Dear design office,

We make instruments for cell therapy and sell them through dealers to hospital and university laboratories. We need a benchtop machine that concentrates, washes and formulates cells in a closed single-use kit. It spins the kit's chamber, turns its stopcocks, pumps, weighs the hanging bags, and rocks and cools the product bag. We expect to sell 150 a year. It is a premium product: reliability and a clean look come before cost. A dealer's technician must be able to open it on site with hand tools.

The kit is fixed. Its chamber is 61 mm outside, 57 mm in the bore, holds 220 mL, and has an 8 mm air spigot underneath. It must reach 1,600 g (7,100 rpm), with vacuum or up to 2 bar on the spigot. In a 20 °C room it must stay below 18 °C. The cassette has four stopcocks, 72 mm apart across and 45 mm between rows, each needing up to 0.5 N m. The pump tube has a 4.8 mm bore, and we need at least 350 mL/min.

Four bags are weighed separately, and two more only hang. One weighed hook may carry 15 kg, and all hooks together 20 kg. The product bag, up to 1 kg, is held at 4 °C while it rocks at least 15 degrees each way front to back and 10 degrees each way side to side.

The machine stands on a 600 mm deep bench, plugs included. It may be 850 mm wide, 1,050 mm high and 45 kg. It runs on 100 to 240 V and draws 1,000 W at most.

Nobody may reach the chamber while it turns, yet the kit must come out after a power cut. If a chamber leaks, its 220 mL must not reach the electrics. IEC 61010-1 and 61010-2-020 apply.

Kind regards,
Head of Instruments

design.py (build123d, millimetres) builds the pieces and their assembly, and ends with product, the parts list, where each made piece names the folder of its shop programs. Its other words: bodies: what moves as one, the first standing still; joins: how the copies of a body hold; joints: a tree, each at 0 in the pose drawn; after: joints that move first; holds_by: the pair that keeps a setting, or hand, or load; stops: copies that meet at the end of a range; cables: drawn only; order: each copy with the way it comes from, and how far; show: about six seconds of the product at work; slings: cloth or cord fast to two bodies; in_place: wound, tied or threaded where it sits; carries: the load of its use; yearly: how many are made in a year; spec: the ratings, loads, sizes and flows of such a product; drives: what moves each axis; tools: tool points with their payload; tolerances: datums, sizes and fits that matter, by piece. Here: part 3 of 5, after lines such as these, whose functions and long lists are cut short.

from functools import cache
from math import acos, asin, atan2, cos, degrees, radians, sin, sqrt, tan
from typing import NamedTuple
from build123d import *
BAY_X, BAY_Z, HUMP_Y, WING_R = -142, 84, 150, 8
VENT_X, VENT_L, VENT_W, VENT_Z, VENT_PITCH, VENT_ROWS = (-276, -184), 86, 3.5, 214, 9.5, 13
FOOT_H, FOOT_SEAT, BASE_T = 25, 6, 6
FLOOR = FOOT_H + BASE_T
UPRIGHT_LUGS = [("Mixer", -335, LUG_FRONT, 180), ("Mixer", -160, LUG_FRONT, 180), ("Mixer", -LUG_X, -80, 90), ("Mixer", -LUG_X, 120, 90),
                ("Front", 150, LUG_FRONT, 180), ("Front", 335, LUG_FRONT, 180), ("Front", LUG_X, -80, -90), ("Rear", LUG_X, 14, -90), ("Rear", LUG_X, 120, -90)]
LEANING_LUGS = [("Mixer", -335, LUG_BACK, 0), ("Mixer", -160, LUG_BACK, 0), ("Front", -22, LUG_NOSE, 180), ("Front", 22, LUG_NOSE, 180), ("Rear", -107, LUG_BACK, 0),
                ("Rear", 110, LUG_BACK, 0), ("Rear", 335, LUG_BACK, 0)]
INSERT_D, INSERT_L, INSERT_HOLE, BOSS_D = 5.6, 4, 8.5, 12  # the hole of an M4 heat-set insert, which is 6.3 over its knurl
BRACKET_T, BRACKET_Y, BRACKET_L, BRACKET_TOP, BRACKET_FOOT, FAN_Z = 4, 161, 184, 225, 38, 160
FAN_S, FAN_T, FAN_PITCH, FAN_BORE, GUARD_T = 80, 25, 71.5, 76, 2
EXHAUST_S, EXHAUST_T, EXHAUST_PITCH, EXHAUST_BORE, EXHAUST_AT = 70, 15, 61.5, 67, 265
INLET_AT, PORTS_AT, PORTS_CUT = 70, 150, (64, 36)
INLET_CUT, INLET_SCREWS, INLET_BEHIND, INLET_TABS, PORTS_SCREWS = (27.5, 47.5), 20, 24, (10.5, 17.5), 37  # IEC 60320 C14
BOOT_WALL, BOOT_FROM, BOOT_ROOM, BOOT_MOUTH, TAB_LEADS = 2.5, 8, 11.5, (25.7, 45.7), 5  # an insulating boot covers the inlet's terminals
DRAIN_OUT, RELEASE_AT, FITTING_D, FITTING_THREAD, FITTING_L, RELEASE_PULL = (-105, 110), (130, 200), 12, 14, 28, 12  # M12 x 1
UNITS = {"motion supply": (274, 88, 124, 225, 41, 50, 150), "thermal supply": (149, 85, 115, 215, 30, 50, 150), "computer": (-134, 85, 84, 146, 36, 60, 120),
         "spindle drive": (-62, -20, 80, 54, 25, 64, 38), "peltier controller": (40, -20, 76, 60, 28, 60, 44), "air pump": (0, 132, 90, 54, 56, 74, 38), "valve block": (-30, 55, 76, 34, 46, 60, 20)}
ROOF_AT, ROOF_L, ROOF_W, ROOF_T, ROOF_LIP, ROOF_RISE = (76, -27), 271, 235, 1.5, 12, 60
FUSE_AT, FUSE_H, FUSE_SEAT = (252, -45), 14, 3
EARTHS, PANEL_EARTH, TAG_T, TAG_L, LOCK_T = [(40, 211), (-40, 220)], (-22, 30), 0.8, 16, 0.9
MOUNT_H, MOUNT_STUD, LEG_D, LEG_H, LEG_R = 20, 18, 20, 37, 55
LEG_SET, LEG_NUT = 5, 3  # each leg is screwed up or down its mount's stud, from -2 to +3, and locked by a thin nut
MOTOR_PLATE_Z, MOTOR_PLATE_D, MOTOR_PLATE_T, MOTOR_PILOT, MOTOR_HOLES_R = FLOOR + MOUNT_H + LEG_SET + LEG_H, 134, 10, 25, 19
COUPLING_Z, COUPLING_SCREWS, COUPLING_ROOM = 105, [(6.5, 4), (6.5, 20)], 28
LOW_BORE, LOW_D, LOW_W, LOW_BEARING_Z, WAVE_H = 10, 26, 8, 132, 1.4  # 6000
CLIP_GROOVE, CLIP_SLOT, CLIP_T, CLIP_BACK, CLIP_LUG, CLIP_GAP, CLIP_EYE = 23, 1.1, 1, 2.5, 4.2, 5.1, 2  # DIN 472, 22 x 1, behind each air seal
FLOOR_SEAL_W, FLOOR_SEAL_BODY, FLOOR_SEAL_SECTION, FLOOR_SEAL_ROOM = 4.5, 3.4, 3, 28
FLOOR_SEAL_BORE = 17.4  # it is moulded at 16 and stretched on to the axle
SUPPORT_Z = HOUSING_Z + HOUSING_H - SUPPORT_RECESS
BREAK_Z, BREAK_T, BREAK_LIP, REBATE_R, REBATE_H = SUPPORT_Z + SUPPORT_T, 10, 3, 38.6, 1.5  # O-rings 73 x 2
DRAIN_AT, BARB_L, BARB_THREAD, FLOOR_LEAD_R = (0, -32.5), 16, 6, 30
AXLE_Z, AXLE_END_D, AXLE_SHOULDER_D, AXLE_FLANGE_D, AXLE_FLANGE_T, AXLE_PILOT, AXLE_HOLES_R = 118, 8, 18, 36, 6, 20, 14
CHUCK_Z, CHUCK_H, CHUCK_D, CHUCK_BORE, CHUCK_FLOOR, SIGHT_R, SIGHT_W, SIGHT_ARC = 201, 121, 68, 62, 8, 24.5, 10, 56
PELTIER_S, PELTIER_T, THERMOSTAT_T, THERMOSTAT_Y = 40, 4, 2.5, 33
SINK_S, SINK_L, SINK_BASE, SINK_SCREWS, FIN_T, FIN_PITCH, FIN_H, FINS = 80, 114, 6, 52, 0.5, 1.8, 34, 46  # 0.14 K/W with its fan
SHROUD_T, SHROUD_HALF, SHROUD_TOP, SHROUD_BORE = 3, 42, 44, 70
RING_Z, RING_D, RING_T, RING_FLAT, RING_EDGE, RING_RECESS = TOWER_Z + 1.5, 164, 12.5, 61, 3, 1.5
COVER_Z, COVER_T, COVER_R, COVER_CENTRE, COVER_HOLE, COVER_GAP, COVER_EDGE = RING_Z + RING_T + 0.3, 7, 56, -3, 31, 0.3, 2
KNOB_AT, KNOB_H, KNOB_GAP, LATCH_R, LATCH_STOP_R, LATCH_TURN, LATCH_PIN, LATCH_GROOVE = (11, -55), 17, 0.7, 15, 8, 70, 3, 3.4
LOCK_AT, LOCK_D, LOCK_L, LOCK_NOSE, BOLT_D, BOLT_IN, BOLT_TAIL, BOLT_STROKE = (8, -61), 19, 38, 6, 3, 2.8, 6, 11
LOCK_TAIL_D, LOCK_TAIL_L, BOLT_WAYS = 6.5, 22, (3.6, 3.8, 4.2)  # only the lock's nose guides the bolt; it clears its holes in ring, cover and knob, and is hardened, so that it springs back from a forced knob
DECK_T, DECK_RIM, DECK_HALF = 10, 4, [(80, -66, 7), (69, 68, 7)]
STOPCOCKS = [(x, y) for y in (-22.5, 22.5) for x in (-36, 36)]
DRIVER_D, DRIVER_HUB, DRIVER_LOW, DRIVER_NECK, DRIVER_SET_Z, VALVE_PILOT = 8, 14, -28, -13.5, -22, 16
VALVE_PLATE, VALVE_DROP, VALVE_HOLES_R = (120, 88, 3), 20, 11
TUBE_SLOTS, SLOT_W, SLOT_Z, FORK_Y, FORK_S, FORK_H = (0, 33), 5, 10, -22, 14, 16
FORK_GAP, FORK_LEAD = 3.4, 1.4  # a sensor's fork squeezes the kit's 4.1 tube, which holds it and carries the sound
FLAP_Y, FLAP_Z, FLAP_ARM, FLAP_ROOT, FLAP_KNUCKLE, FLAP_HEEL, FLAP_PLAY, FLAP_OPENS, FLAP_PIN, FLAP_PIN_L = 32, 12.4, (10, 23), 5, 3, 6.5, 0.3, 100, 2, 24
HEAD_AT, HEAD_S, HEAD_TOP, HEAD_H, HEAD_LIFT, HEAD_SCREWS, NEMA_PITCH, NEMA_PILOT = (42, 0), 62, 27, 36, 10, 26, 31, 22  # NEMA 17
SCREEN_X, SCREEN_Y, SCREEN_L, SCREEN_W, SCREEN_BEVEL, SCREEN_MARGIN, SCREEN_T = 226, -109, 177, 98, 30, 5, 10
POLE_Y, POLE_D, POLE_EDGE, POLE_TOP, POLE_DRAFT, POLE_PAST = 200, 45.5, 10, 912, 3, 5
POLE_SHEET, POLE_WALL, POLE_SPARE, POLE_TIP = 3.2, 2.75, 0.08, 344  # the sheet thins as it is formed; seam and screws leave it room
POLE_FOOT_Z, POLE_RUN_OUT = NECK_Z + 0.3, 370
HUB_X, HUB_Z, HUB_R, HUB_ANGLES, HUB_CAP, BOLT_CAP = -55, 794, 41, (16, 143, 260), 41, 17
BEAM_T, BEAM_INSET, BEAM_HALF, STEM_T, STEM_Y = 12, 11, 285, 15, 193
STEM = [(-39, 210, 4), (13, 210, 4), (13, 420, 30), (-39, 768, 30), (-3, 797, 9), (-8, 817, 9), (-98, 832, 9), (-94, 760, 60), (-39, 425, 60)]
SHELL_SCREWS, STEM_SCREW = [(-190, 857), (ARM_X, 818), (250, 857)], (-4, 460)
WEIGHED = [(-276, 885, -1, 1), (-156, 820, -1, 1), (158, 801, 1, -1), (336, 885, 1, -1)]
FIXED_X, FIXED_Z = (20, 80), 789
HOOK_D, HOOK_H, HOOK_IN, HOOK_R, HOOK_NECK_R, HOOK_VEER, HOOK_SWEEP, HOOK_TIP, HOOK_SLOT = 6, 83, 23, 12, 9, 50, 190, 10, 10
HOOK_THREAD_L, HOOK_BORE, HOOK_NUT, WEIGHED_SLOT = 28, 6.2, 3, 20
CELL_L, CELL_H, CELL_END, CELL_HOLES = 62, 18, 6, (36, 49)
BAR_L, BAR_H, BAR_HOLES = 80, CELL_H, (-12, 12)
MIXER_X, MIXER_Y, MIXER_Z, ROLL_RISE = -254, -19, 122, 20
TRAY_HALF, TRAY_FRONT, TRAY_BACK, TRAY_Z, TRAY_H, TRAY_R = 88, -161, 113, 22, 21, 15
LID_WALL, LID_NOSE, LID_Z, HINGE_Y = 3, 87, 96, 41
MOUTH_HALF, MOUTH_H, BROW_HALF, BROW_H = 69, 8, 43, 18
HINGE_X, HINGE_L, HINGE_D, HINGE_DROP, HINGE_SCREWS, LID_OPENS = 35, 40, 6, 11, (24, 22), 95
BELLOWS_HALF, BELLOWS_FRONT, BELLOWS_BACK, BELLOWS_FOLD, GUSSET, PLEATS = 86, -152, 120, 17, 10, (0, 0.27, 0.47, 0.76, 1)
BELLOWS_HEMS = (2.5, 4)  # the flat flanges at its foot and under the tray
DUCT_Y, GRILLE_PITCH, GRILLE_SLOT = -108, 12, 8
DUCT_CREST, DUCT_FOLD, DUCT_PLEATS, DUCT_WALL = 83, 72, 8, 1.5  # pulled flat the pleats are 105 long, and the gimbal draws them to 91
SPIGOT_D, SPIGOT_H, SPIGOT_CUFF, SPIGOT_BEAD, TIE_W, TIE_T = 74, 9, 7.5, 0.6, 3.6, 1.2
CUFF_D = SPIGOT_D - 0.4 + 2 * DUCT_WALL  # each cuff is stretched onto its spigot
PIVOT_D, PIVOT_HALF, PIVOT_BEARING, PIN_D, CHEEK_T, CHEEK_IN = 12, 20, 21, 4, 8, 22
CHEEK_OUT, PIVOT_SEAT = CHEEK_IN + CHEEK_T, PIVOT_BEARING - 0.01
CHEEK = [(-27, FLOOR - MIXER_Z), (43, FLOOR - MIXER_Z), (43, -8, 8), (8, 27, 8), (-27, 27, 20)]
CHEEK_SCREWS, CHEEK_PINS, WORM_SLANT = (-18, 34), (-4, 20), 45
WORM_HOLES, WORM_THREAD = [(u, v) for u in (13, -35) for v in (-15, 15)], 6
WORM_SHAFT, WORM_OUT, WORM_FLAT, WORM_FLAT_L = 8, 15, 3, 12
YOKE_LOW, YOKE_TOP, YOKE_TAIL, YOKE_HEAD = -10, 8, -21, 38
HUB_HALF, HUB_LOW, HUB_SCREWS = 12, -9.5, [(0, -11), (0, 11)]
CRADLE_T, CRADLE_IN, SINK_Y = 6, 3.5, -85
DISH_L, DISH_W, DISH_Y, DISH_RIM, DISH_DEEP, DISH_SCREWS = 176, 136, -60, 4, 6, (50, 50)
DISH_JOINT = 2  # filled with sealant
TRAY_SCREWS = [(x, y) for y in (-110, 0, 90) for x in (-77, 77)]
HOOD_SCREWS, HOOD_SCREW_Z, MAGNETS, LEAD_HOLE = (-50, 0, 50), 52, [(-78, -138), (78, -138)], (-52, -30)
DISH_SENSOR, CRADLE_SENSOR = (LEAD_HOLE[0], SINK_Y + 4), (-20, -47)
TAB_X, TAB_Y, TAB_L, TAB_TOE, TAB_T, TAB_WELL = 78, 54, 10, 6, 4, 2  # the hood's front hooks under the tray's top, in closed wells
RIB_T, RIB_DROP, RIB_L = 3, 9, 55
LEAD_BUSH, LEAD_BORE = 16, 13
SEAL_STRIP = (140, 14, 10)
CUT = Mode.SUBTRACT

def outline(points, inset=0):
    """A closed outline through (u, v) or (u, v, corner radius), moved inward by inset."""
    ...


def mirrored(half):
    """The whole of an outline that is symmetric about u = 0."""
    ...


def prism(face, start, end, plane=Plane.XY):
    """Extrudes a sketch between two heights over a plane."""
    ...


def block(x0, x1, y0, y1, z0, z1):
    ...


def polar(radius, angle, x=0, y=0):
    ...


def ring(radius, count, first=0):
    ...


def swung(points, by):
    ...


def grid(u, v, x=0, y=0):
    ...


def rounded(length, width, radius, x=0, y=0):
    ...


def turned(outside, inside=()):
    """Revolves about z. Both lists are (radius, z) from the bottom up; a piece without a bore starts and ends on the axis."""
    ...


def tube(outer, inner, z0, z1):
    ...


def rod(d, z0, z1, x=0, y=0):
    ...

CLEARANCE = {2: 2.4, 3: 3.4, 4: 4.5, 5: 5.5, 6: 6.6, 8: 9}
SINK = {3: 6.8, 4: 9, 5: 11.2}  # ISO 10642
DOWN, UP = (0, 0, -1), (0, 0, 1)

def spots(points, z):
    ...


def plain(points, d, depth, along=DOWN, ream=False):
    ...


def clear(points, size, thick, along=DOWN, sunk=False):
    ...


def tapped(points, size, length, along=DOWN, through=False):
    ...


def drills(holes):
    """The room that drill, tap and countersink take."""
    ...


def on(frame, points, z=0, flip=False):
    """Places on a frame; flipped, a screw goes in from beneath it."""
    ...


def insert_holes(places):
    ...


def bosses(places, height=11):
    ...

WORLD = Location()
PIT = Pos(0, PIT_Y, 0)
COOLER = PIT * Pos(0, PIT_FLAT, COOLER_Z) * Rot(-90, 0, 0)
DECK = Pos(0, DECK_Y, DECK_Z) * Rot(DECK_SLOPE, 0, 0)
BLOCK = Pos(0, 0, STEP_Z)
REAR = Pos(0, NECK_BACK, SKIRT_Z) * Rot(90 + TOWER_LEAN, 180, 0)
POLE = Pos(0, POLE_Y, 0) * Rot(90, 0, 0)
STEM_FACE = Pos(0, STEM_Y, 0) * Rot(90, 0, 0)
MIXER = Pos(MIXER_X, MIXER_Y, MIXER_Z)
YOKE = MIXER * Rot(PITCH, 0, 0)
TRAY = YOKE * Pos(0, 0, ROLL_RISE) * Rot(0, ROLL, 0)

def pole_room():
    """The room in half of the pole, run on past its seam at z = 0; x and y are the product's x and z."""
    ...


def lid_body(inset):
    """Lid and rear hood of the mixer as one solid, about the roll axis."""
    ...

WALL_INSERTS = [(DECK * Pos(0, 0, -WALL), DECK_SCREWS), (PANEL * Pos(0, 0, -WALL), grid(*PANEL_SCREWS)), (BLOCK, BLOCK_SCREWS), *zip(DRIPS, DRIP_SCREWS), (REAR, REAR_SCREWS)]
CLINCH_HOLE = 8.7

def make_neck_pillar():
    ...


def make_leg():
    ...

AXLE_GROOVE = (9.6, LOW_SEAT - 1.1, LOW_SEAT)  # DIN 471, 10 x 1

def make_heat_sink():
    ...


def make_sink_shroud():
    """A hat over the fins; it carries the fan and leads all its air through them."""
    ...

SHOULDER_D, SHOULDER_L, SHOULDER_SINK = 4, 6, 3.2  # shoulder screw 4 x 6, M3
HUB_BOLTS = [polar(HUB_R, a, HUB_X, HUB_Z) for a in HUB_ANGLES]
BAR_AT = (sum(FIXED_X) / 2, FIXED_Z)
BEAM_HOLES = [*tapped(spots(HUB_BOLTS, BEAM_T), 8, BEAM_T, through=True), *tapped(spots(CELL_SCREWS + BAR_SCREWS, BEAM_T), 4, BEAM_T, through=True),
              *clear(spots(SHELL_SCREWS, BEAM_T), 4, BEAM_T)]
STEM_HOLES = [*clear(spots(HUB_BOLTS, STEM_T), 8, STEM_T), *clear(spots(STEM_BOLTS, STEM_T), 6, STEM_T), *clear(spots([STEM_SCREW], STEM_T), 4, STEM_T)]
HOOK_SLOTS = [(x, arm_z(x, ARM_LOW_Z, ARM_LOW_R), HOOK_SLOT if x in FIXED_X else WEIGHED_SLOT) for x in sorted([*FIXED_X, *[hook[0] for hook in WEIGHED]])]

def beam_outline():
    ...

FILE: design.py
def make_pole_beam():
    with BuildPart() as part:
        add(prism(beam_outline(), 0, BEAM_T))
        add(drills(BEAM_HOLES), mode=CUT)
    return part.part


def make_pole_stem():
    with BuildPart() as part:
        add(prism(outline(STEM), 0, STEM_T))
        add(drills(STEM_HOLES), mode=CUT)
    return part.part


def shell_holes(front):
    return [(HUB_X, HUB_Z, HUB_CAP - 3), *[(x, z, BOLT_CAP - 3) for x, z in HUB_BOLTS]] if front else [(x, z, 5) for x, z in [*SHELL_SCREWS, STEM_SCREW]]


def pole_shell(front):
    with BuildPart() as part:
        add(pole_room())
        offset(amount=POLE_WALL)
        add(pole_room(), mode=CUT)
        add(block(-500, 500, POLE_FOOT_Z, 1000, POLE_SPARE, POLE_D), mode=Mode.INTERSECT)
        add([block(x - length / 2, x + length / 2, z - 14, z + 14, -1, HOOK_SLOT / 2) for x, z, length in HOOK_SLOTS], mode=CUT)
        add([rod(d, 12, 30, x, z) for x, z, d in shell_holes(front)], mode=CUT)
        if not front:
            mirror(about=Plane.XY, mode=Mode.REPLACE)
    return part.part


def make_front_pole_shell():
    return pole_shell(True)


def make_rear_pole_shell():
    return pole_shell(False)


# Bonded into the shells, so that screws from behind draw both onto beam and stem
STEM_BOSS_L = STEM_Y - POLE_Y + POLE_D / 2 - POLE_WALL
ARM_BOSS_L = STEM_BOSS_L + STEM_T
BOSS_HOLES, STEM_SPACER_HOLES = plain([(0, 0, 0)], INSERT_D, INSERT_HOLE), clear([(0, 0, 0)], 4, BEAM_T)


def shell_boss(length, holes):
    with BuildPart() as part:
        add(rod(BOSS_D, -length, 0))
        add(drills(holes), mode=CUT)
    return part.part


def make_arm_boss():
    return shell_boss(ARM_BOSS_L, BOSS_HOLES)


def make_stem_boss():
    return shell_boss(STEM_BOSS_L, BOSS_HOLES)


def make_stem_spacer():
    return shell_boss(BEAM_T, STEM_SPACER_HOLES)


def cap_outside(d):
    return [(d / 2 - 2.2, -4), (d / 2 - 1.7, -3.3), (d / 2 - 1.7, 0), (d / 2, 0), (d / 2, 0.6), (d / 2 - 0.4, 1)]


def make_hub_cap():
    return turned([(0, -4), *cap_outside(HUB_CAP), (0, 1)])


def make_bolt_cap():
    return turned([(0, -4), *cap_outside(BOLT_CAP), (0, 1)])


BAR_DRILLED = [*clear([(x, BAR_H / 2, STEM_T) for x in BAR_HOLES], 4, STEM_T), *plain([(x - BAR_AT[0], 0, STEM_Y + STEM_T - POLE_Y) for x in FIXED_X], HOOK_BORE, BAR_H + 1, (0, 1, 0))]


def make_hook_bar():
    with BuildPart() as part:
        add(block(-BAR_L / 2, BAR_L / 2, 0, BAR_H, 0, STEM_T))
        add(drills(BAR_DRILLED), mode=CUT)
    return part.part


def hook_bends():
    """From the top of the shank down: straights as lengths, bends as (angle, radius), to the left if positive."""
    a = radians(HOOK_VEER)
    link = (HOOK_R * cos(a) - HOOK_NECK_R * (1 - cos(a))) / sin(a)
    shank = HOOK_H - HOOK_D / 2 - HOOK_R - (HOOK_R + HOOK_NECK_R) * sin(a) - link * cos(a)
    return [shank, (-HOOK_VEER, HOOK_NECK_R), link, (HOOK_SWEEP, HOOK_R), HOOK_TIP]


def bent_wire(bends):
    """Wire in the xy plane that starts at the origin, heading to -y."""
    with BuildPart() as part:
        with BuildLine() as path:
            end, way = Vector(0, 0), Vector(0, -1)
            for step in bends:
                run = JernArc(end, way, step[1], step[0]) if isinstance(step, tuple) else Line(end, end + way * step)
                end, way = run @ 1, run % 1
        with BuildSketch(Plane.XZ):
            Circle(HOOK_D / 2)
        sweep(path=path.wires()[0])
    return part.part


def make_hook():
    return bent_wire(hook_bends())


# ================================================================ mixer
CHEEK_MOTOR_HOLES = swung(WORM_HOLES, 180 - WORM_SLANT)
CHEEK_FACE_HOLES = clear(spots(CHEEK_MOTOR_HOLES, 0), 4, CHEEK_T, UP, sunk=True)
CHEEK_FOOT_HOLES = [*tapped([(u, CHEEK[0][1], CHEEK_T / 2) for u in CHEEK_SCREWS], 4, 11, (0, 1, 0)), *plain([(u, CHEEK[0][1], CHEEK_T / 2) for u in CHEEK_PINS], PIN_D, 12, (0, 1, 0))]


def make_pitch_cheek():
    """Flat in xy, with the pitch axis at the origin."""
    with BuildPart() as part:
        add(prism(outline(CHEEK), 0, CHEEK_T))
        add([rod(PIVOT_SEAT, -1, CHEEK_T + 1), *drills(CHEEK_FACE_HOLES + CHEEK_FOOT_HOLES)], mode=CUT)
    return part.part


YOKE_SIDE = [(-CHEEK_OUT, YOKE_LOW), (CHEEK_IN, YOKE_LOW, 5.5), (CHEEK_IN, YOKE_TAIL), (CHEEK_OUT, YOKE_TAIL), (CHEEK_OUT, YOKE_HEAD), (-CHEEK_OUT, YOKE_HEAD)]
YOKE_CORNER = [(PIVOT_HALF + 4, ROLL_RISE - 3), (PIVOT_HALF + 4, YOKE_HEAD + 1), (2, YOKE_HEAD + 1)]  # lets the key reach the motor's screws
YOKE_HOLES = [*clear([(v, CHEEK_IN, ROLL_RISE + u) for u, v in WORM_HOLES[:2]], 4, CHEEK_T, (0, 1, 0), sunk=True),
              *clear([(v, CHEEK_OUT, ROLL_RISE + u) for u, v in WORM_HOLES[2:]], 4, CHEEK_T + 5, (0, -1, 0)),
              *plain([(0, 0, YOKE_LOW)], PIN_D, YOKE_TOP - YOKE_LOW + 1, UP)]


def make_gimbal_yoke():
    """The pitch axis is x; the roll axis runs along y above it."""
    with BuildPart() as part:
        add(prism(outline(YOKE_SIDE), -PIVOT_HALF, PIVOT_HALF, Plane.YZ))
        add(block(-30, 30, -CHEEK_IN, CHEEK_IN, YOKE_TOP, 50), mode=CUT)
        add([prism(outline([(k * x, z) for x, z in YOKE_CORNER]), 0, 40, Plane.XZ) for k in (-1, 1)], mode=CUT)
        add([Plane.YZ * rod(PIVOT_D, -30, 30), Plane.XZ * rod(PIVOT_SEAT, -40, 40, 0, ROLL_RISE), *drills(YOKE_HOLES)], mode=CUT)
        add([Plane.XZ * rod(SINK[4] - 1, -CHEEK_IN, 0, v, ROLL_RISE + u) for u, v in WORM_HOLES[2:]], mode=CUT)
    return part.part


HUB_SECTION = mirrored([(6, HUB_LOW), (HUB_HALF, -4), (HUB_HALF, 3), (7, 8, 5.5), (7, TRAY_Z)])
HUB_HOLES = [*tapped(spots(HUB_SCREWS, TRAY_Z), 5, 10), *plain([(HUB_HALF, 0, 0)], PIN_D, 2 * HUB_HALF + 1, (-1, 0, 0))]


def make_roll_hub():
    with BuildPart() as part:
        add(prism(outline(HUB_SECTION), -PIVOT_HALF, PIVOT_HALF, Plane.XZ))
        add([Plane.XZ * rod(PIVOT_D, -30, 30), *drills(HUB_HOLES)], mode=CUT)
    return part.part


SHAFT_FROM, SHAFT_TO = WORM_OUT - WORM_FLAT_L + 0.3, 2 * CHEEK_OUT - 2
SHAFT_OUTSIDE = [(PIVOT_D / 2 - 0.5, SHAFT_FROM), (PIVOT_D / 2 - 0.01, SHAFT_FROM + 0.7), (PIVOT_D / 2 - 0.01, SHAFT_TO - 0.7), (PIVOT_D / 2 - 0.5, SHAFT_TO)]
SHAFT_RELIEF = plain([(0, 0, SHAFT_TO)], WORM_SHAFT + 0.2, SHAFT_TO - WORM_OUT - 2)
SHAFT_HOLES = plain([(PIVOT_D / 2, 0, CHEEK_OUT)], PIN_D, PIVOT_D + 1, (-1, 0, 0))

SOCKET_R, SOCKET_FLAT = WORM_SHAFT / 2 + 0.02, WORM_FLAT + 0.02


def make_pivot_shaft():
    """z = 0 is the motor's face. A broached socket takes the motor's flat; a cross pin drives the link."""
    with BuildPart() as part:
        add(turned([(0, SHAFT_FROM), *SHAFT_OUTSIDE, (0, SHAFT_TO)]))
        with BuildSketch():
            Circle(SOCKET_R)
            split(bisect_by=Plane((SOCKET_FLAT, 0, 0), z_dir=(-1, 0, 0)))
        extrude(amount=SHAFT_TO, mode=CUT)
        add(drills(SHAFT_RELIEF + SHAFT_HOLES), mode=CUT)
    return part.part


def tray_plan(inset):
    return rounded(2 * (TRAY_HALF - inset), TRAY_BACK - TRAY_FRONT - 2 * inset, TRAY_R - inset, 0, (TRAY_FRONT + TRAY_BACK) / 2)


CRADLE_TOP = TRAY_Z + CRADLE_T
DISH_Z, RIM_Z = CRADLE_TOP + PELTIER_T, TRAY_Z + TRAY_H
DISH_FLOOR = TRAY_H - CRADLE_T - PELTIER_T - DISH_DEEP
DISH_SCREWS_AT = grid(*DISH_SCREWS, 0, SINK_Y)
MIXER_SINK_SCREWS = [(k * SINK_SCREWS, SINK_Y) for k in (-1, 1)]
CRADLE_HOLES = [*clear(spots(HUB_SCREWS, CRADLE_T), 5, CRADLE_T, sunk=True), *tapped(spots(MIXER_SINK_SCREWS + DISH_SCREWS_AT + TRAY_SCREWS, CRADLE_T), 4, CRADLE_T, through=True)]


def cradle_outline():
    with BuildSketch() as face:
        add(tray_plan(CRADLE_IN))
        with Locations(LEAD_HOLE):
            Circle(LEAD_BUSH / 2, mode=CUT)
    return face.sketch


def make_cradle_plate():
    with BuildPart() as part:
        add(prism(cradle_outline(), 0, CRADLE_T))
        add(drills(CRADLE_HOLES), mode=CUT)
    return part.part


def insulation_outline():
    with BuildSketch() as face:
        add(rounded(DISH_W, DISH_L, 10, 0, DISH_Y))
        add([rounded(2 * PELTIER_S, PELTIER_S, 0.5, 0, SINK_Y), rounded(16, 68, 3, LEAD_HOLE[0], LEAD_HOLE[1] - 26), rounded(66, 10, 3, LEAD_HOLE[0] + 29, LEAD_HOLE[1])], mode=CUT)
        add([rounded(20, 42, 1, 0, SINK_Y + 34), rounded(11, 24, 1, CRADLE_SENSOR[0], CRADLE_SENSOR[1] + 4.5)], mode=CUT)
        with Locations(DISH_SCREWS_AT):
            Circle(2.1, mode=CUT)
    return face.sketch


def make_dish_insulation():
    return prism(insulation_outline(), 0, PELTIER_T)


DISH_HOLES = clear(spots(grid(*DISH_SCREWS, 0, SINK_Y - DISH_Y), DISH_FLOOR), 4, DISH_FLOOR, sunk=True)


def dish_outline(inset=0):
    return rounded(DISH_W - 2 * inset, DISH_L - 2 * inset, 14 - inset)


def make_mixer_dish():
    with BuildPart() as part:
        add(prism(dish_outline(), 0, DISH_FLOOR + DISH_DEEP))
        add([prism(dish_outline(DISH_RIM), DISH_FLOOR, 20), *drills(DISH_HOLES)], mode=CUT)
    return part.part


def make_dish_seal():
    """Sealant in the joint between dish and tray, struck off flush."""
    with BuildPart() as part:
        with BuildSketch():
            add(dish_outline(-DISH_JOINT))
            add(dish_outline(), mode=CUT)
        extrude(amount=LID_WALL)
    return part.part


HOOD_FACE = [Pos(x, TRAY_BACK, HOOD_SCREW_Z) * Rot(-90, 0, 0) for x in HOOD_SCREWS]
HOOD_INSERTS = [p * Pos(0, 0, -LID_WALL) for p in HOOD_FACE]
HINGES = [Pos(k * HINGE_X, HINGE_Y, LID_Z + 0.5) for k in (-1, 1)]


def hinge_inserts(side):
    return [p for frame in HINGES for p in on(frame, [(k * HINGE_SCREWS[0] / 2, side * HINGE_SCREWS[1] / 2) for k in (-1, 1)], -HINGE_DROP, flip=True)]


def make_mixer_tray():
    under, wall, back = RIM_Z - LID_WALL, TRAY_HALF - LID_WALL, TAB_Y + TAB_L + TAB_TOE + 1
    side, front, floor = TAB_X - 0.4, TAB_Y - TAB_TOE - 0.5, under - TAB_T - 0.8
    with BuildPart() as part:
        add(prism(tray_plan(0), TRAY_Z, RIM_Z))
        add(prism(tray_plan(LID_WALL), TRAY_Z - 1, RIM_Z - LID_WALL), mode=CUT)
        add([block(*sorted((x - 5 * x / abs(x), (TRAY_HALF - 1) * x / abs(x))), y - 6, y + 6, CRADLE_TOP, RIM_Z - 1) for x, y in TRAY_SCREWS])
        add([rod(10, RIM_Z - 6, RIM_Z - 1, x, y) for x, y in MAGNETS])
        add(block(HOOD_SCREWS[0] - 8, HOOD_SCREWS[-1] + 8, TRAY_BACK - LID_WALL - 11, TRAY_BACK - LID_WALL, RIM_Z - 1, HOOD_SCREW_Z + 6))
        add(Pos(0, DISH_Y) * prism(dish_outline(-DISH_JOINT), TRAY_Z, RIM_Z + 1), mode=CUT)
        for k in (-1, 1):
            add(block(*sorted((k * (side - TAB_WELL), k * (wall + 1))), front - TAB_WELL, back + TAB_WELL, floor - TAB_WELL, under + 1))
            add([block(*sorted((k * side, k * wall)), y, back, floor, z) for y, z in ((front, under), (TAB_Y - 0.4, RIM_Z + 1))], mode=CUT)
        add([*[rod(6.1, RIM_Z - 3, RIM_Z + 1, x, y) for x, y in MAGNETS], *insert_holes(HOOD_INSERTS), *drills(clear(spots(TRAY_SCREWS, RIM_Z), 4, RIM_Z - CRADLE_TOP, sunk=True))], mode=CUT)
    return part.part


def lid_half(side):
    """The lid (-1) or the fixed hood behind it (1), with the seats of the hinges and the ribs that spread their torque."""
    seam, roof = HINGE_Y + side * 2, LID_Z - RIB_DROP
    ribs = [block(-TRAY_HALF, TRAY_HALF, *sorted((seam, seam + side * RIB_T)), roof, LID_Z),
            *[block(p.position.X - RIB_T / 2, p.position.X + RIB_T / 2, *sorted((seam, seam + side * RIB_L)), roof, LID_Z) for p in hinge_inserts(side)]]
    with BuildPart() as part:
        add(lid_body(0))
        add(lid_body(LID_WALL) - ribs, mode=CUT)
        add(bosses(hinge_inserts(side), HINGE_DROP - 2))
        split(bisect_by=Plane((0, HINGE_Y + side * 0.2, 0), z_dir=(0, side, 0)))
        for frame in HINGES:
            half = HINGE_L / 2 + 0.4
            add([frame * block(-half, half, -2, 2, -20, 0), frame * (Plane.YZ * rod(HINGE_D + 0.8, -half, half))], mode=CUT)
        add([p * rod(INSERT_D, -7.5, 0) for p in hinge_inserts(side)], mode=CUT)
    return part.part


def make_mixer_lid():
    low, face = RIM_Z + 0.3, -TRAY_FRONT
    with BuildPart() as part:
        add(lid_half(-1))
        with BuildPart(mode=Mode.PRIVATE) as brow:  # the lip to lift it by
            for reach, half, top in ((face - LID_WALL, BROW_HALF + 4, BROW_H + 9), (face + 5, BROW_HALF, BROW_H)):
                with BuildSketch(Plane.XZ.offset(reach)):
                    add(outline(mirrored([(half, low + MOUTH_H), (half - 14, low + top, 12)])))
            loft(ruled=True)
        add(brow.part)
        add([rod(11, low, low + 6, x, y) + block(*sorted((x, (TRAY_HALF - 1) * x / abs(x))), y - 5, y + 5, low, low + 6) for x, y in MAGNETS])
        add(prism(rounded(2 * MOUTH_HALF, 2 * MOUTH_H, 4, 0, low), face - LID_WALL - 0.1, face + 9, Plane.XZ), mode=CUT)
        with BuildPart(mode=Mode.PRIVATE) as scoop:
            for reach, half, top in ((face - LID_WALL - 0.1, BROW_HALF - 8, MOUTH_H + 2.5), (face + 5.1, BROW_HALF - 4, BROW_H - 2)):
                with BuildSketch(Plane.XZ.offset(reach)):
                    add(outline(mirrored([(half, low + MOUTH_H - 1), (half - 8, low + top, 6)])))
            loft(ruled=True)
        add([scoop.part, *[rod(6.1, low - 1, low + 3, x, y) for x, y in MAGNETS]], mode=CUT)
    return part.part


def make_mixer_hood():
    under, back, wall = RIM_Z - LID_WALL - 0.3, TAB_Y + TAB_L, TRAY_HALF - LID_WALL
    tab = outline([(TAB_Y - TAB_TOE, under - TAB_T), (back, under - TAB_T), (back, RIM_Z + 1), (TAB_Y, RIM_Z + 1), (TAB_Y, under), (TAB_Y - TAB_TOE, under, 1.5)])
    with BuildPart() as part:
        add(lid_half(1))
        for k in (-1, 1):
            add([prism(tab, *sorted((k * TAB_X, k * (wall - 0.4))), Plane.YZ), block(*sorted((k * TAB_X, k * (wall + 1))), TAB_Y, back, RIM_Z + 0.3, RIM_Z + 12)])
        add([p * rod(CLEARANCE[4], -5, 1) for p in HOOD_FACE], mode=CUT)
    return part.part


def make_duct_spigot():
    """One on the floor and one on the fan; a cable tie holds the duct's cuff behind its bead."""
    r, bore = SPIGOT_D / 2, SHROUD_BORE / 2
    with BuildPart() as part:
        add(prism(rounded(FAN_S, FAN_S, 4), 0, GUARD_T))
        add([rod(SPIGOT_D - 1, -1, 9), *[rod(CLEARANCE[4], -1, 9, x, y) for x, y in grid(FAN_PITCH, FAN_PITCH)]], mode=CUT)
        add(turned([(r, 0), (r, SPIGOT_CUFF), (r + SPIGOT_BEAD, SPIGOT_H - 0.8), (r, SPIGOT_H)], [(r - 1, 0), (bore, 3), (bore, SPIGOT_H)]))
    return part.part


def make_tube_seal():
    """Soft foam behind the lid's mouth; it closes round the bag's tubes."""
    return prism(rounded(*SEAL_STRIP[:2], 1), 0, SEAL_STRIP[2])


# ================================================================ standard parts
KEY = {2: 1.5, 2.5: 2, 3: 2.5, 4: 3, 5: 4, 6: 5, 8: 6}


def hexagon(across, z0, z1):
    with BuildPart() as part:
        with BuildSketch(Plane.XY.offset(z0)):
            RegularPolygon(across / 2, 6, major_radius=False)
        extrude(amount=z1 - z0)
    return part.part


def screw(d, length, head, key, socket):
    with BuildPart() as part:
        add(turned([(0, -length), (0.4 * d, -length), (d / 2, 0.1 * d - length), *head, (0, head[-1][1])]))
        add(hexagon(key, head[-1][1] - socket, head[-1][1] + 1), mode=CUT)
    return part.part


@cache
def cap_screw(d, length):
    r = {2: 3.8, 2.5: 4.5, 3: 5.5, 4: 7, 5: 8.5, 6: 10, 8: 13}[d] / 2
    return screw(d, length, [(d / 2, 0), (r, 0), (r, 0.9 * d), (r - 0.1 * d, d)], KEY[d], 0.55 * d)


@cache
def sunk_screw(d, length):
    return screw(d, length, [(d / 2, -0.62 * d), (1.12 * d, 0)], KEY[d - 1] + 0.5 * (d == 3), 0.42 * d)


@cache
def button_screw(d, length):
    return screw(d, length, [(d / 2, 0), (0.95 * d, 0), (0.95 * d, 0.1 * d), (0.75 * d, 0.38 * d), (0.4 * d, 0.55 * d)], KEY[d - 1] + 0.5 * (d == 3), 0.35 * d)


@cache
def set_screw(d, length):
    return screw(d, length, [(d / 2, 0)], d / 2, 0.45 * d)


def tapping_screw(length):
    return screw(2.2, length, [(1.1, 0), (2.1, 0), (2.1, 1), (1.4, 1.8)], 1.3, 0.9)


def make_shoulder_screw():
    return screw(3, SHOULDER_L + 7, [(1.5, -SHOULDER_L), (SHOULDER_D / 2 - 0.01, -SHOULDER_L), (SHOULDER_D / 2 - 0.01, 0), (3.5, 0), (3.5, 3)], 2, 1.5)


def spring_pin(length):
    with BuildPart() as part:
        add(rod(PIN_D, -length, 0))
        chamfer(part.edges().filter_by(GeomType.CIRCLE), 0.75, 0.4)
        add([rod(PIN_D - 1.6, -length, 0), block(-0.24, 0.24, -PIN_D, 0, -length, 0)], mode=CUT)
    return part.part


def make_wave_washer():
    outer, inner, sheet = 25.6, 21.4, 0.3
    rise = (WAVE_H - sheet) / 2
    rims = [Edge.make_spline([(*polar(d / 2, a), rise + rise * cos(radians(3 * a))) for a in range(0, 360, 10)], periodic=True) for d in (inner, outer)]
    with BuildPart() as part:
        extrude(Face.make_surface_from_curves(*rims), amount=sheet, dir=UP)
    return part.part


def lock_nut(d, across, metal, height):
    with BuildPart() as part:
        add([hexagon(across, 0, metal), rod(across - 0.4, metal, height)])
        add(rod(d, -1, height + 1), mode=CUT)
    return part.part


def make_earth_tag():
    with BuildPart() as part:
        add([tube(8, 4.3, 0, TAG_T), block(2 - TAG_L, -3, -2, 2, 0, TAG_T), block(-TAG_L, -8, -2, 2, TAG_T, 4)])
    return part.part


def make_cable_saddle():
    with BuildPart() as part:
        add(prism(rounded(12.5, 12.5, 1), 0, 3.2))
        add(block(-1.6, 1.6, -7, 7, 1, 2.4), mode=CUT)
    return part.part


def standoff(d, length, across):
    with BuildPart() as part:
        add([hexagon(across, 0, length), rod(d, -6, 0)])
        add(rod(d, length - 8, length), mode=CUT)
    return part.part


def panel_nut(d, across, height):
    return hexagon(across, 0, height) - rod(d, -1, height + 1)


def make_clinch_nut():
    return turned([(CLINCH_HOLE / 2, -0.9), (CLINCH_HOLE / 2, 0), (5.5, 0), (5.5, 4)], [(3, -0.9), (3, 4)])


def make_foot():
    return turned([(16, -FOOT_H, 1), (19, 0)], [(6.5, -FOOT_H), (6.5, -FOOT_SEAT), (3.2, -FOOT_SEAT), (3.2, 0)])


def make_rubber_mount():
    with BuildPart() as part:
        add([rod(LEG_D, 0, MOUNT_H), rod(6, -MOUNT_STUD, MOUNT_H + MOUNT_STUD)])
    return part.part


def lip_seal(bore, outside, width):
    return turned([(outside / 2 - 0.4, 0), (outside / 2, 0.6), (outside / 2, width)], [(bore / 2 + 1.2, 0), (bore / 2, 0.4 * width), (bore / 2, 0.6 * width), (bore / 2 + 0.6, width)])


def make_floor_seal():
    """The V-ring as it sits; z = 0 is the face that its lip runs on. Liquid in the pit presses the lip shut."""
    bore, rim, hinge = FLOOR_SEAL_BORE / 2, AXLE_SHOULDER_D / 2 + FLOOR_SEAL_SECTION, FLOOR_SEAL_W - FLOOR_SEAL_BODY
    return turned([(rim, 0), (rim, 0.4), (bore + 1, hinge + 0.4), (rim, hinge + 1), (rim - 0.4, FLOOR_SEAL_W)], [(rim - 0.8, 0), (bore, hinge), (bore, FLOOR_SEAL_W)])


def o_ring(bore, cord):
    with BuildPart() as part:
        Torus((bore + cord) / 2, cord / 2)
    return part.part


def make_circlip():
    with BuildPart() as part:
        add(tube(13.2, AXLE_GROOVE[0], 0, 1))
        add(block(3, 12, -1.2, 1.2, -1, 2), mode=CUT)
    return part.part


def make_seal_circlip():
    """As it sits in its groove; it thins toward its lugs."""
    outer = CLIP_GROOVE / 2
    reach, across = outer - CLIP_LUG + CLIP_EYE, CLIP_GAP / 2 + CLIP_EYE
    turn = asin(across / reach)
    with BuildPart() as part:
        with BuildSketch():
            Circle(outer + CLIP_BACK)
            with Locations((0, -0.2 * CLIP_BACK)):
                Circle(outer - 0.8 * CLIP_BACK, mode=CUT)
            with Locations(Rot(0, 0, degrees(turn)) * Pos(-CLIP_GAP / 4, -outer)):
                Rectangle(2 * CLIP_EYE + CLIP_GAP / 2, 2 * CLIP_LUG)
            mirror(about=Plane.YZ)
            Circle(outer, mode=Mode.INTERSECT)
            Rectangle(CLIP_GAP, 2 * outer, align=(Align.CENTER, Align.MAX), mode=CUT)
            with Locations([(k * across, -reach * cos(turn)) for k in (-1, 1)]):
                Circle(CLIP_EYE / 2, mode=CUT)
        extrude(amount=CLIP_T)
    return part.part


def barbs():
    return [(2.5, 0), *[p for z in range(7, BARB_L, 3) for p in ((2.5, z), (2.9, z))], (2.4, BARB_L), (0, BARB_L)]


def make_hose_barb():
    with BuildPart() as part:
        add([turned([(0, -BARB_THREAD), (3, -BARB_THREAD), (3, 0), *barbs()]), hexagon(8, 0, 4)])
        add(rod(3.5, -BARB_THREAD, BARB_L), mode=CUT)
    return part.part


def make_duct_tie():
    bore = CUFF_D - 0.4
    with BuildPart() as part:
        add([tube(bore + 2 * TIE_T, bore, 0, TIE_W), block(-bore / 2 - 5, -bore / 2 - 0.5, -3, 3, -0.7, TIE_W + 0.7)])
    return part.part


def make_pivot_bearing_outer():
    return turned([(PIVOT_BEARING / 2, -3.9), (PIVOT_BEARING / 2, 0), (11.5, 0), (11.5, 1.1)], [(7.7, -3.9), (7.7, 1.1)])


def make_coupling():
    """Bellows coupling with two clamping hubs, 8 to 8."""
    waves = [(8.5 + k % 2, 8 + k) for k in range(9)]
    with BuildPart() as part:
        add(turned([(10, 0), (10, 7.5), *waves, (10, 16.5), (10, 24)], [(4, 0), (4, 24)]))
        for x, z in COUPLING_SCREWS:
            add([block(0, 11, -0.4, 0.4, z - 4, z + 4), *[Plane.XZ * rod(*size, x, z) for size in ((2.5, -9, 0), (2.9, 0, 2.5), (4.8, 2.5, 12))]], mode=CUT)
    return part.part


# ================================================================ bought units
def make_spindle_motor():
    with BuildPart() as part:
        add(turned([(27, -55), (28.5, -53.5), (28.5, 0), (MOTOR_PILOT / 2 - 0.02, 0), (MOTOR_PILOT / 2 - 0.02, 2)], [(0, -55), (0, -51), (4.05, -51), (4.05, 2)]))
        add([rod(4, -8, 0, x, y) for x, y in ring(MOTOR_HOLES_R, 4, 45)], mode=CUT)
    return part.part


def d_shaft(d, z0, z1, flat, flat_l):
    with BuildPart() as part:
        add(turned([(0, z0), (d / 2 - 0.01, z0), (d / 2 - 0.01, z1 - 0.4), (d / 2 - 0.4, z1), (0, z1)]))
        add(block(flat, d, -d, d, z1 - flat_l, z1 + 1), mode=CUT)
    return part.part


def make_stopcock_motor():
    with BuildPart() as part:
        add(turned([(12, -84), (12, -71), (13.8, -71), (13.8, -33), (14, -33), (14, 0), (VALVE_PILOT / 2, 0), (VALVE_PILOT / 2, 2)], [(0, -84), (0, -12), (3.02, -12), (3.02, 2)]))
        add([rod(3, -5, 0, x, y) for x, y in ring(VALVE_HOLES_R, 4, 45)], mode=CUT)
    return part.part


def make_worm_motor():
    with BuildPart() as part:
        add([prism(rounded(58, 40, 4, -11, 0), -33, 0), Plane.YZ * rod(31.5, -92, -40, 0, -16.5), rod(13, 0, 1), rod(26, -37, -33)])
        add([rod(WORM_SHAFT + 0.04, -28, 2), *[rod(4, -WORM_THREAD, 0, u, v) for u, v in WORM_HOLES]], mode=CUT)
    return part.part


def make_pump_motor():
    with BuildPart() as part:
        with BuildSketch():
            Rectangle(42.3, 42.3)
            Rectangle(54, 54, rotation=45, mode=Mode.INTERSECT)
        extrude(amount=-48)
        add([rod(NEMA_PILOT, 0, 2), rod(32, -60, -48)])
        add([rod(5.04, -44, 3), *[rod(3, -4.5, 0, x, y) for x, y in grid(NEMA_PITCH, NEMA_PITCH)]], mode=CUT)
    return part.part


def pump_head(top):
    """The flip-top head, parted along a shallow arc just above its track."""
    half = HEAD_S / 2
    with BuildPart() as part:
        add(prism(outline(mirrored([(half, -half, 7), (half, HEAD_TOP, 12)])), 0, HEAD_H))
        fillet(part.edges().group_by(Axis.Z)[-1], 4)
        add([rod(31, 3, 30), rod(7, -1, 4), *[Plane.YZ * rod(7, -40, 40, 1, 17)]], mode=CUT)
        add(Pos(0, -24) * rod(2 * (40 + 0.2 * (1 if top else -1)), 8, 50) + block(-40, 40, -40, 40, -1, 8) + block(-40, 40, -40, 2 + 0.4 * top, 0, 50), mode=CUT if top else Mode.INTERSECT)
        if not top:
            add([rod(3, 0, 7, k * HEAD_SCREWS, 0) for k in (-1, 1)] + [block(k * 11.5 - 1.2, k * 11.5 + 1.2, 8, 17, 31, 40) for k in (-1, 1)], mode=CUT)
            add([block(-14, 14, -half - 1, 1.5 - half, 5, 8), prism(rounded(22, 11, 1, 0, -8), HEAD_H - 0.4, 40)], mode=CUT)
            add([block(*sorted((k * (half - 9), k * 40)), -40, 4 - half, -1, 2) for k in (-1, 1)], mode=CUT)
    return part.part


def make_pump_rotor():
    with BuildPart() as part:
        add([rod(28, 5, 8), rod(28, 25, 28), rod(9, 8, 25), *[rod(9, 8, 25, x, y) for x, y in ring(10.5, 4, 45)]])
        add(d_shaft(5.02, 0, 21, 2, 30), mode=CUT)
    return part.part


def axial_fan(size, thick, pitch, bore):
    hub = 0.44 * size
    with BuildPart() as part:
        add(prism(rounded(size, size, 4), 0, thick))
        add([rod(bore, -1, 30), *[rod(4.3, -1, 30, x, y) for x, y in grid(pitch, pitch)]], mode=CUT)
        add([rod(hub, 0, thick - 1), *[Rot(0, 0, a) * block(-bore / 2 - 1, bore / 2 + 1, -2, 2, 0, 3) for a in (0, 90)]])
        add([Rot(0, 0, 360 * k / 7) * Pos(0, 0, 0.56 * thick) * Rot(40, 0, 0) * block(hub / 2 - 1.5, bore / 2 - 2, -0.36 * thick, 0.36 * thick, -0.6, 0.6) for k in range(7)])
    return part.part


def make_fan_guard():
    with BuildPart() as part:
        add(prism(rounded(FAN_S, FAN_S, 4), 0, GUARD_T))
        add([*[tube(d, d - 17, 0, GUARD_T) for d in range(FAN_BORE, 20, -21)], *[rod(4.3, -1, 9, x, y) for x, y in grid(FAN_PITCH, FAN_PITCH)]], mode=CUT)
        add([Rot(0, 0, a) * block(-FAN_S / 2, FAN_S / 2, -1, 1, 0, GUARD_T) for a in (45, 135)])
    return part.part


def make_cover_lock():
    """z = 0 is the shoulder under its threaded nose. The release cable's sheath seats on its tail, and its nipple lies loose in a slot of the bolt."""
    end, bore = -LOCK_L - LOCK_TAIL_L, BOLT_D / 2 + 0.03
    return turned([(LOCK_TAIL_D / 2, end), (LOCK_TAIL_D / 2, -LOCK_L), (LOCK_D / 2, -LOCK_L), (LOCK_D / 2, 0), (3, 0), (3, LOCK_NOSE)],
                  [(1, end), (1, -LOCK_L - BOLT_TAIL - BOLT_STROKE), (bore, -LOCK_L - BOLT_TAIL - BOLT_STROKE), (bore, LOCK_NOSE)])


def make_lock_bolt():
    tail, tip = -LOCK_L - BOLT_TAIL, COVER_Z + COVER_T + KNOB_GAP + BOLT_IN - RING_Z
    return turned([(0, tail), (BOLT_D / 2, tail), (BOLT_D / 2, tip - 0.6), (BOLT_D / 2 - 0.5, tip), (0, tip)])


def make_lock_release():
    """The panel bush of a pull cable; z = 0 is the wall's face."""
    r = FITTING_D / 2
    return turned([(4, -FITTING_L), (4, -FITTING_THREAD), (r, -FITTING_THREAD), (r, 0), (9, 0), (9, 3)], [(1, -FITTING_L), (1, 4 - FITTING_L), (2.53, 4 - FITTING_L), (2.53, 3)])


def make_release_knob():
    """Pulled and given a quarter turn, it stays out, and leaves both hands free for the latch."""
    return turned([(0, 5 - FITTING_L), (2.5, 5 - FITTING_L), (2.5, 3), (5, 3), (5, 10), (12, 13, 1), (12, 18, 2), (0, 18)])


def make_drain_coupling():
    """Its valve is shut until the plug of a waste bag opens it; z = 0 is the wall's face."""
    with BuildPart() as part:
        add([Pos(0, 0, BARB_L - FITTING_L) * FLIP * turned([(0, 0), *barbs()]), rod(FITTING_D, -FITTING_THREAD, 0), hexagon(16, 0, 4), rod(15, 4, 14)])
        add([rod(8, 0, 14), rod(3.5, -FITTING_L, -4)], mode=CUT)
    return part.part


def make_inlet_boot():
    """Its mouth is stretched by 5 % across, over the inlet's back; the mains cables leave by its side, the earth by its underside."""
    width, height = (size - 0.4 for size in INLET_CUT)
    floor, leads = -INLET_BEHIND - BOOT_ROOM, -INLET_BEHIND - TAB_LEADS
    with BuildPart() as part:
        add(prism(rounded(width + 2 * BOOT_WALL, height + 2 * BOOT_WALL, 2 + BOOT_WALL), floor - BOOT_WALL, -BOOT_FROM))
        add([prism(rounded(*BOOT_MOUTH, 2), floor, 0), *[Plane.YZ * rod(5.2, -width, 0, y, leads) for y in INLET_TABS], Plane.XZ * rod(3.2, 0, height, 0, leads)], mode=CUT)
    return part.part


def make_fuse_holder():
    with BuildPart() as part:
        add(prism(rounded(34, 12, 1), 0, FUSE_H))
        add([rod(CLEARANCE[3], -1, FUSE_H), rod(7, FUSE_SEAT, FUSE_H)], mode=CUT)
    return part.part


def floor_unit(name, bodies, cuts=()):
    with BuildPart() as part:
        add(bodies)
        add([*cuts, *[rod(4, 0, 5, x, y) for x, y in grid(*UNITS[name][5:])]], mode=CUT)
    return part.part


def cased_unit(name, slots):
    """A vented case with a row of terminals on a step at its front."""
    length, width, height = UNITS[name][2:5]
    step = block(4 - length / 2, length / 2 - 4, -width / 2, 14 - width / 2, height - 12, height)
    vents = [prism(rounded(length - 24, 3, 1.4, 0, width / 2 - 10 - 7 * k), height - 1.5, height) for k in range(slots)]
    return floor_unit(name, prism(rounded(length, width, 1.5), 0, height), [step, *vents])


def make_air_pump():
    length, width, height = UNITS["air pump"][2:5]
    return floor_unit("air pump", [prism(rounded(length, width, 5), 0, 8), Plane.YZ * rod(36, -44, 5, 0, 27), prism(rounded(38, 40, 4, 22, 0), 8, height)])


def make_valve_block():
    length, width, height = UNITS["valve block"][2:5]
    return floor_unit("valve block", [prism(rounded(length, width, 2), 0, 18), *[prism(rounded(16, 26, 2, x, 0), 18, height) for x in (-24, -4, 16)]])


def make_touchscreen():
    return prism(rounded(SCREEN_L + 2 * SCREEN_MARGIN, SCREEN_W + 2 * SCREEN_MARGIN, 1), -SCREEN_T, 0)


def push_button(bezel, cap):
    return turned([(0, -28), (6, -28), (6, -18), (8, -18), (8, 0), (bezel / 2, 0), (bezel / 2 - 0.8, 1.5), (cap / 2 + 0.5, 1.5), (cap / 2 + 0.5, 0.8), (cap / 2, 0.8), (cap / 2, 1.8), (0, 2.2)])


def make_usb_socket():
    with BuildPart() as part:
        add(prism(rounded(22, 32, 10), 0, 4))
        fillet(part.edges().group_by(Axis.Z)[-1], 2)
        add(rod(16, -22, 0))
    return part.part


def make_lamp():
    return turned([(0, 0), (1.9, 0), (1.9, 1), (1.5, 1), (1.5, 5.16, 1.4), (0, 5.16)]) + [block(x - 0.25, x + 0.25, -0.25, 0.25, -4, 0) for x in (-1.25, 1.25)]


def make_mains_inlet():
    with BuildPart() as part:
        add([prism(rounded(31, 51.5, 2), 0, 3), prism(rounded(50, 14, 6), 0, 3), prism(rounded(INLET_CUT[0] - 0.4, INLET_CUT[1] - 0.4, 2), -INLET_BEHIND, 0), prism(rounded(20, 12, 1, 0, 14), 3, 6.5)])
        add([prism(outline(mirrored([(12, -22, 1), (12, -11), (7, -5)])), -14, 4), *drills(clear([(k * INLET_SCREWS, 0, 3) for k in (-1, 1)], 3, 3, sunk=True))], mode=CUT)
        add(prism(rounded(24, 8, 0.5) - rounded(23, 7, 0.2), 1.5, 4), mode=CUT)  # the fuse drawer
        add([block(x - 1, x + 1, y - 2, y + 2, -15, -2) for x, y in ((-7, -15), (7, -15), (0, -11))])
        add([block(x - 0.4, x + 0.4, y - 2.4, y + 2.4, -INLET_BEHIND - 8, -INLET_BEHIND) for x, y in ((-7, -15.5), (7, -15.5), (0, -11.5), *[(u, v) for u in (-4, 4) for v in INLET_TABS])])
    return part.part


def make_port_module():
    with BuildPart() as part:
        add([prism(rounded(2 * PORTS_SCREWS + 10, PORTS_CUT[1] + 6, 3), 0, 2), prism(rounded(PORTS_CUT[0] - 0.6, PORTS_CUT[1] - 0.6, 1.5), -22, 0)])
        add([prism(rounded(13, 6, 0.5, x, y), -10, 3) for x, y in grid(17, 16, -13, 0)] + [prism(rounded(15, 12, 0.5, 19, y), -14, 3) for y in (-8, 8)], mode=CUT)
        add([rod(CLEARANCE[3], -1, 4, k * PORTS_SCREWS, 0) for k in (-1, 1)], mode=CUT)
    return part.part


def make_pressure_port():
    """A line pressure sensor with a luer-lock port: 6 % taper, 4.3 at the mouth."""
    with BuildPart() as part:
        add([rod(8, -24, 0), hexagon(9, 0, 4), rod(6, 4, 9), rod(7.8, 9, 11)])
        add(turned([(0, 3), (1.9, 3), (2.15, 11), (0, 11)]), mode=CUT)
    return part.part


def make_fork_sensor():
    with BuildPart() as part:
        add(prism(rounded(FORK_S, FORK_S, 0.5), 0.2, FORK_H))
        channel = mirrored([(FORK_GAP / 2, SLOT_Z, FORK_GAP / 2 - 0.1), (FORK_GAP / 2, FORK_H - FORK_LEAD), (SLOT_W / 2, FORK_H)])
        add(prism(outline(channel), -20, 20, Plane.XZ), mode=CUT)
    return part.part


def make_load_cell():
    """A side-mounted beam cell; the origin is under its hook's hole, and z = 0 lies against the pole's beam."""
    hook = STEM_Y + STEM_T - POLE_Y
    with BuildPart() as part:
        add([block(-CELL_END, CELL_L - CELL_END, 0, CELL_H, 1, 2 * hook - 1), block(CELL_HOLES[0] - 6, CELL_L - CELL_END, 0, CELL_H, 0, 2 * hook)])
        add([rod(13, -1, 20, x, CELL_H / 2) for x in (12, 21)] + [rod(CLEARANCE[4], -1, 20, x, CELL_H / 2) for x in CELL_HOLES], mode=CUT)
        add(Plane.XZ * rod(HOOK_BORE, -CELL_H, 0, 0, hook), mode=CUT)
    return part.part


def hinge_leaf(side):
    """One half of a friction hinge with cranked leaves; the fixed half (1) carries the pin."""
    half = HINGE_L / 2
    knuckles = [(-half, -10.2), (10.2, half)] if side > 0 else [(-10, 10)]
    web = sorted((side * 0.3, side * 1.8))
    with BuildPart() as part:
        add([Plane.YZ * rod(HINGE_D, *span) for span in knuckles] + [block(*span, *web, -4, -1) for span in knuckles])
        add([block(-half, half, *web, -HINGE_DROP - 1.5, -3.4), block(-half, half, *sorted((side * 0.3, side * 17)), -HINGE_DROP - 1.5, -HINGE_DROP)])
        add(Plane.YZ * rod(3, -11, 11), mode=Mode.ADD if side > 0 else CUT)
        for start, end in ((-13.2, -10), (10, 13.2)):  # a dog on the moving half runs in a recess of the fixed one
            reach = [(0, 0), *[polar(9, a) for a in ((200, 245) if side < 0 else (200 - LID_OPENS, 150, 200, 247))]]
            gap = 0.2 * (side < 0)
            dog = prism(outline(reach), start + gap * (start < 0), end - gap * (end > 0), Plane.YZ) & Plane.YZ * tube(HINGE_D + (side > 0), 3.04, -half, half)
            add(dog, mode=CUT if side > 0 else Mode.ADD)
        add([rod(CLEARANCE[4], -20, -5, k * HINGE_SCREWS[0] / 2, side * HINGE_SCREWS[1] / 2) for k in (-1, 1)], mode=CUT)
    return part.part


def gusseted(half, front, back, corner):
    return mirrored([(half - corner, front), (half, front + corner), (half, back - corner), (half - corner, back)])


def pleated(inset, end_inset, past):
    """A loft through the hems, crests and folds of the bellows, from the bay up to the cradle as it stands; each fold has a gusset at its corners."""
    levels = [v for a, b in zip(PLEATS, PLEATS[1:]) for v in (a, (a + b) / 2)] + [1]
    rows = [(f, end_inset if f in (0, 1) else inset + BELLOWS_FOLD * (k % 2), GUSSET if k % 2 else 1, BELLOWS_HEMS) for k, f in enumerate(levels)]
    rings = []
    for f, gap, corner, (foot, head) in [(0, end_inset, 1, (-past, 0)), *rows, (1, end_inset, 1, (0, -past))]:
        low = [Vector(x, y, BAY_Z - MIXER_Z + foot) for x, y in gusseted(BELLOWS_HALF - gap, BELLOWS_FRONT + gap, BELLOWS_BACK - gap, corner)]
        top = gusseted(TRAY_HALF - 5 - gap, TRAY_FRONT + 6 + gap, TRAY_BACK - 6 - gap, corner)
        high = [(MIXER.inverse() * TRAY * Pos(x, y, TRAY_Z - head)).position for x, y in top]
        rings.append(Wire.make_polygon([a + (b - a) * f for a, b in zip(low, high)]))
    return Solid.make_loft(rings, ruled=True)


def sleeve_loft(inset, past):
    """Through the cuffs, crests and folds of the duct, from the floor's spigot up to the fan's as it stands."""
    low, high = (p * up(SPIGOT_CUFF) for p in SPIGOTS)
    high, cuff, last = high * FLIP * Rot(0, 0, 90), CUFF_D, 2 * DUCT_PLEATS
    ends = [Plane(p) for p in (low, high)]
    rings = [(ends[0].offset(GUARD_T - SPIGOT_CUFF - past), cuff)]
    for k in range(last + 1):
        origin, x, z = (a + (b - a) * k / last for a, b in zip(*[(p.origin, p.x_dir, p.z_dir) for p in ends]))
        rings.append((Plane(origin, x_dir=x - z * x.dot(z) / z.dot(z), z_dir=z), cuff if k in (0, last) else DUCT_CREST if k % 2 else DUCT_FOLD))
    rings.append((ends[1].offset(SPIGOT_CUFF - GUARD_T + past), cuff))
    return Solid.make_loft([Wire.make_circle(d / 2 - inset, plane) for plane, d in rings], ruled=True)


def make_air_duct():
    """Leads the mixer's hot air out through the floor."""
    with BuildPart() as part:
        add(sleeve_loft(0, 0))
        add(sleeve_loft(DUCT_WALL, 0.1), mode=CUT)
    return part.part


def make_bellows():
    with BuildPart() as part:
        add(pleated(0, 0, 0))
        add(pleated(1.5, 10, 0.1), mode=CUT)
    return part.part


# ================================================================ assembly
def facing(origin, x_dir, z_dir):
    return Plane(origin, x_dir=x_dir, z_dir=z_dir).location


def up(z):
    return Pos(0, 0, z)


FLIP = Rot(180, 0, 0)
UNIT_AT = {name: Pos(x, y, FLOOR) for name, (x, y, *_) in UNITS.items()}
VENT_FANS = [Pos(x, BRACKET_Y + BRACKET_T, FAN_Z) * Rot(-90, 0, 0) for x in VENT_X]
PIT_SINK, MIXER_SINK = COOLER * up(PELTIER_T), TRAY * Pos(0, SINK_Y, TRAY_Z) * FLIP * Rot(0, 0, 90)
SINK_FANS = [sink * up(SHROUD_TOP) for sink in (PIT_SINK, MIXER_SINK)]

SPIGOTS = [Pos(MIXER_X, DUCT_Y, FLOOR), SINK_FANS[1] * up(FAN_T)]
EXHAUST, LOCK = REAR * Pos(0, EXHAUST_AT, -EXHAUST_T), PIT * Pos(*LOCK_AT, RING_Z)
THERMOSTATS = [COOLER * Pos(0, -THERMOSTAT_Y), PIT_SINK * Pos(0, THERMOSTAT_Y) * FLIP, TRAY * Pos(*DISH_SENSOR, DISH_Z) * FLIP, TRAY * Pos(*CRADLE_SENSOR, CRADLE_TOP)]
FLOOR_SENSORS = [PIT * Rot(0, 0, a) * Pos(SIGHT_R + 2, 0, BREAK_Z) for a in (0, 180)]
BARB = PIT * Pos(*DRAIN_AT, SUPPORT_Z) * FLIP
VALVE_FACE = -DECK_T - VALVE_DROP - VALVE_PLATE[2]
COCKS = on(DECK, STOPCOCKS)
KNOB = PIT * Pos(*KNOB_AT, COVER_Z + COVER_T + KNOB_GAP)
FLAP = BLOCK * Pos(sum(FLAP_ARM) / 2, FLAP_Y, FLAP_Z)
BEAM_FACE = STEM_FACE * up(-STEM_T)
PITCH_MOTOR = MIXER * facing((CHEEK_OUT, 0, 0), (0, *polar(1, 180 - WORM_SLANT)), (-1, 0, 0))
ROLL_MOTOR = YOKE * facing((0, CHEEK_OUT, ROLL_RISE), UP, (0, -1, 0))
PIVOTS = [YOKE * facing((CHEEK_OUT, 0, 0), DOWN, (-1, 0, 0)), TRAY * facing((0, CHEEK_OUT, 0), (1, 0, 0), (0, -1, 0))]
PIVOT_BEARINGS = [p * q for p in PIVOTS for q in (up(CHEEK_T), up(CHEEK_OUT + CHEEK_IN) * FLIP)]
CELLS = [BEAM_FACE * Pos(x, z, 0) * (WORLD if way > 0 else up(2 * (STEM_Y + STEM_T - POLE_Y)) * Rot(0, 180, 0)) for x, z, _, way in WEIGHED]
HOOKS_AT = [*[row[:3] for row in WEIGHED], *[(x, FIXED_Z, 1) for x in FIXED_X]]
HOOKS = [POLE * Pos(x, z + HOOK_IN) * Rot(0, 90 - 90 * opens, 0) for x, z, opens in HOOKS_AT]
HOOK_NUTS = [Pos(x, POLE_Y, z + rise) for rise in (-HOOK_NUT, CELL_H) for x, z, _ in HOOKS_AT]
LUGS = [(f"{kind} lug-{k}", cover, Pos(x, y, FLOOR) * Rot(0, 0, turn)) for kind, rows in (("Upright", UPRIGHT_LUGS), ("Leaning", LEANING_LUGS)) for k, (cover, x, y, turn) in enumerate(rows, 1)]
ARM_BOSSES, STEM_BOSS = on(BEAM_FACE, SHELL_SCREWS, flip=True), STEM_FACE * Pos(*STEM_SCREW) * FLIP
EARTH_TAGS = [Pos(*EARTHS[0], FLOOR), Pos(*EARTHS[1], FLOOR) * Rot(0, 0, 180), REAR * Pos(*PANEL_EARTH) * Rot(0, 180, 0)]
INSERTS = [*[(name, place * FLIP) for name, _, place in LUGS], *[("Rear cover-1", p) for frame, points in WALL_INSERTS for p in on(frame, points)],
           *[(f"Mixer {piece}-1", TRAY * p) for piece, places in (("tray", HOOD_INSERTS), ("hood", hinge_inserts(1)), ("lid", hinge_inserts(-1))) for p in places],
           *[(f"Arm boss-{k}", p) for k, p in enumerate(ARM_BOSSES, 1)], ("Stem boss-1", STEM_BOSS)]

if __name__ == "__main__":
    foot, insert, leg, mount, pillar, leg_nut = make_foot(), tube(INSERT_D, 4, -INSERT_L, 0), make_leg(), make_rubber_mount(), make_neck_pillar(), panel_nut(6, 10, LEG_NUT)
    fan, guard, heat_sink, shroud, roof_post = axial_fan(FAN_S, FAN_T, FAN_PITCH, FAN_BORE), make_fan_guard(), make_heat_sink(), make_sink_shroud(), standoff(4, ROOF_RISE, 7)
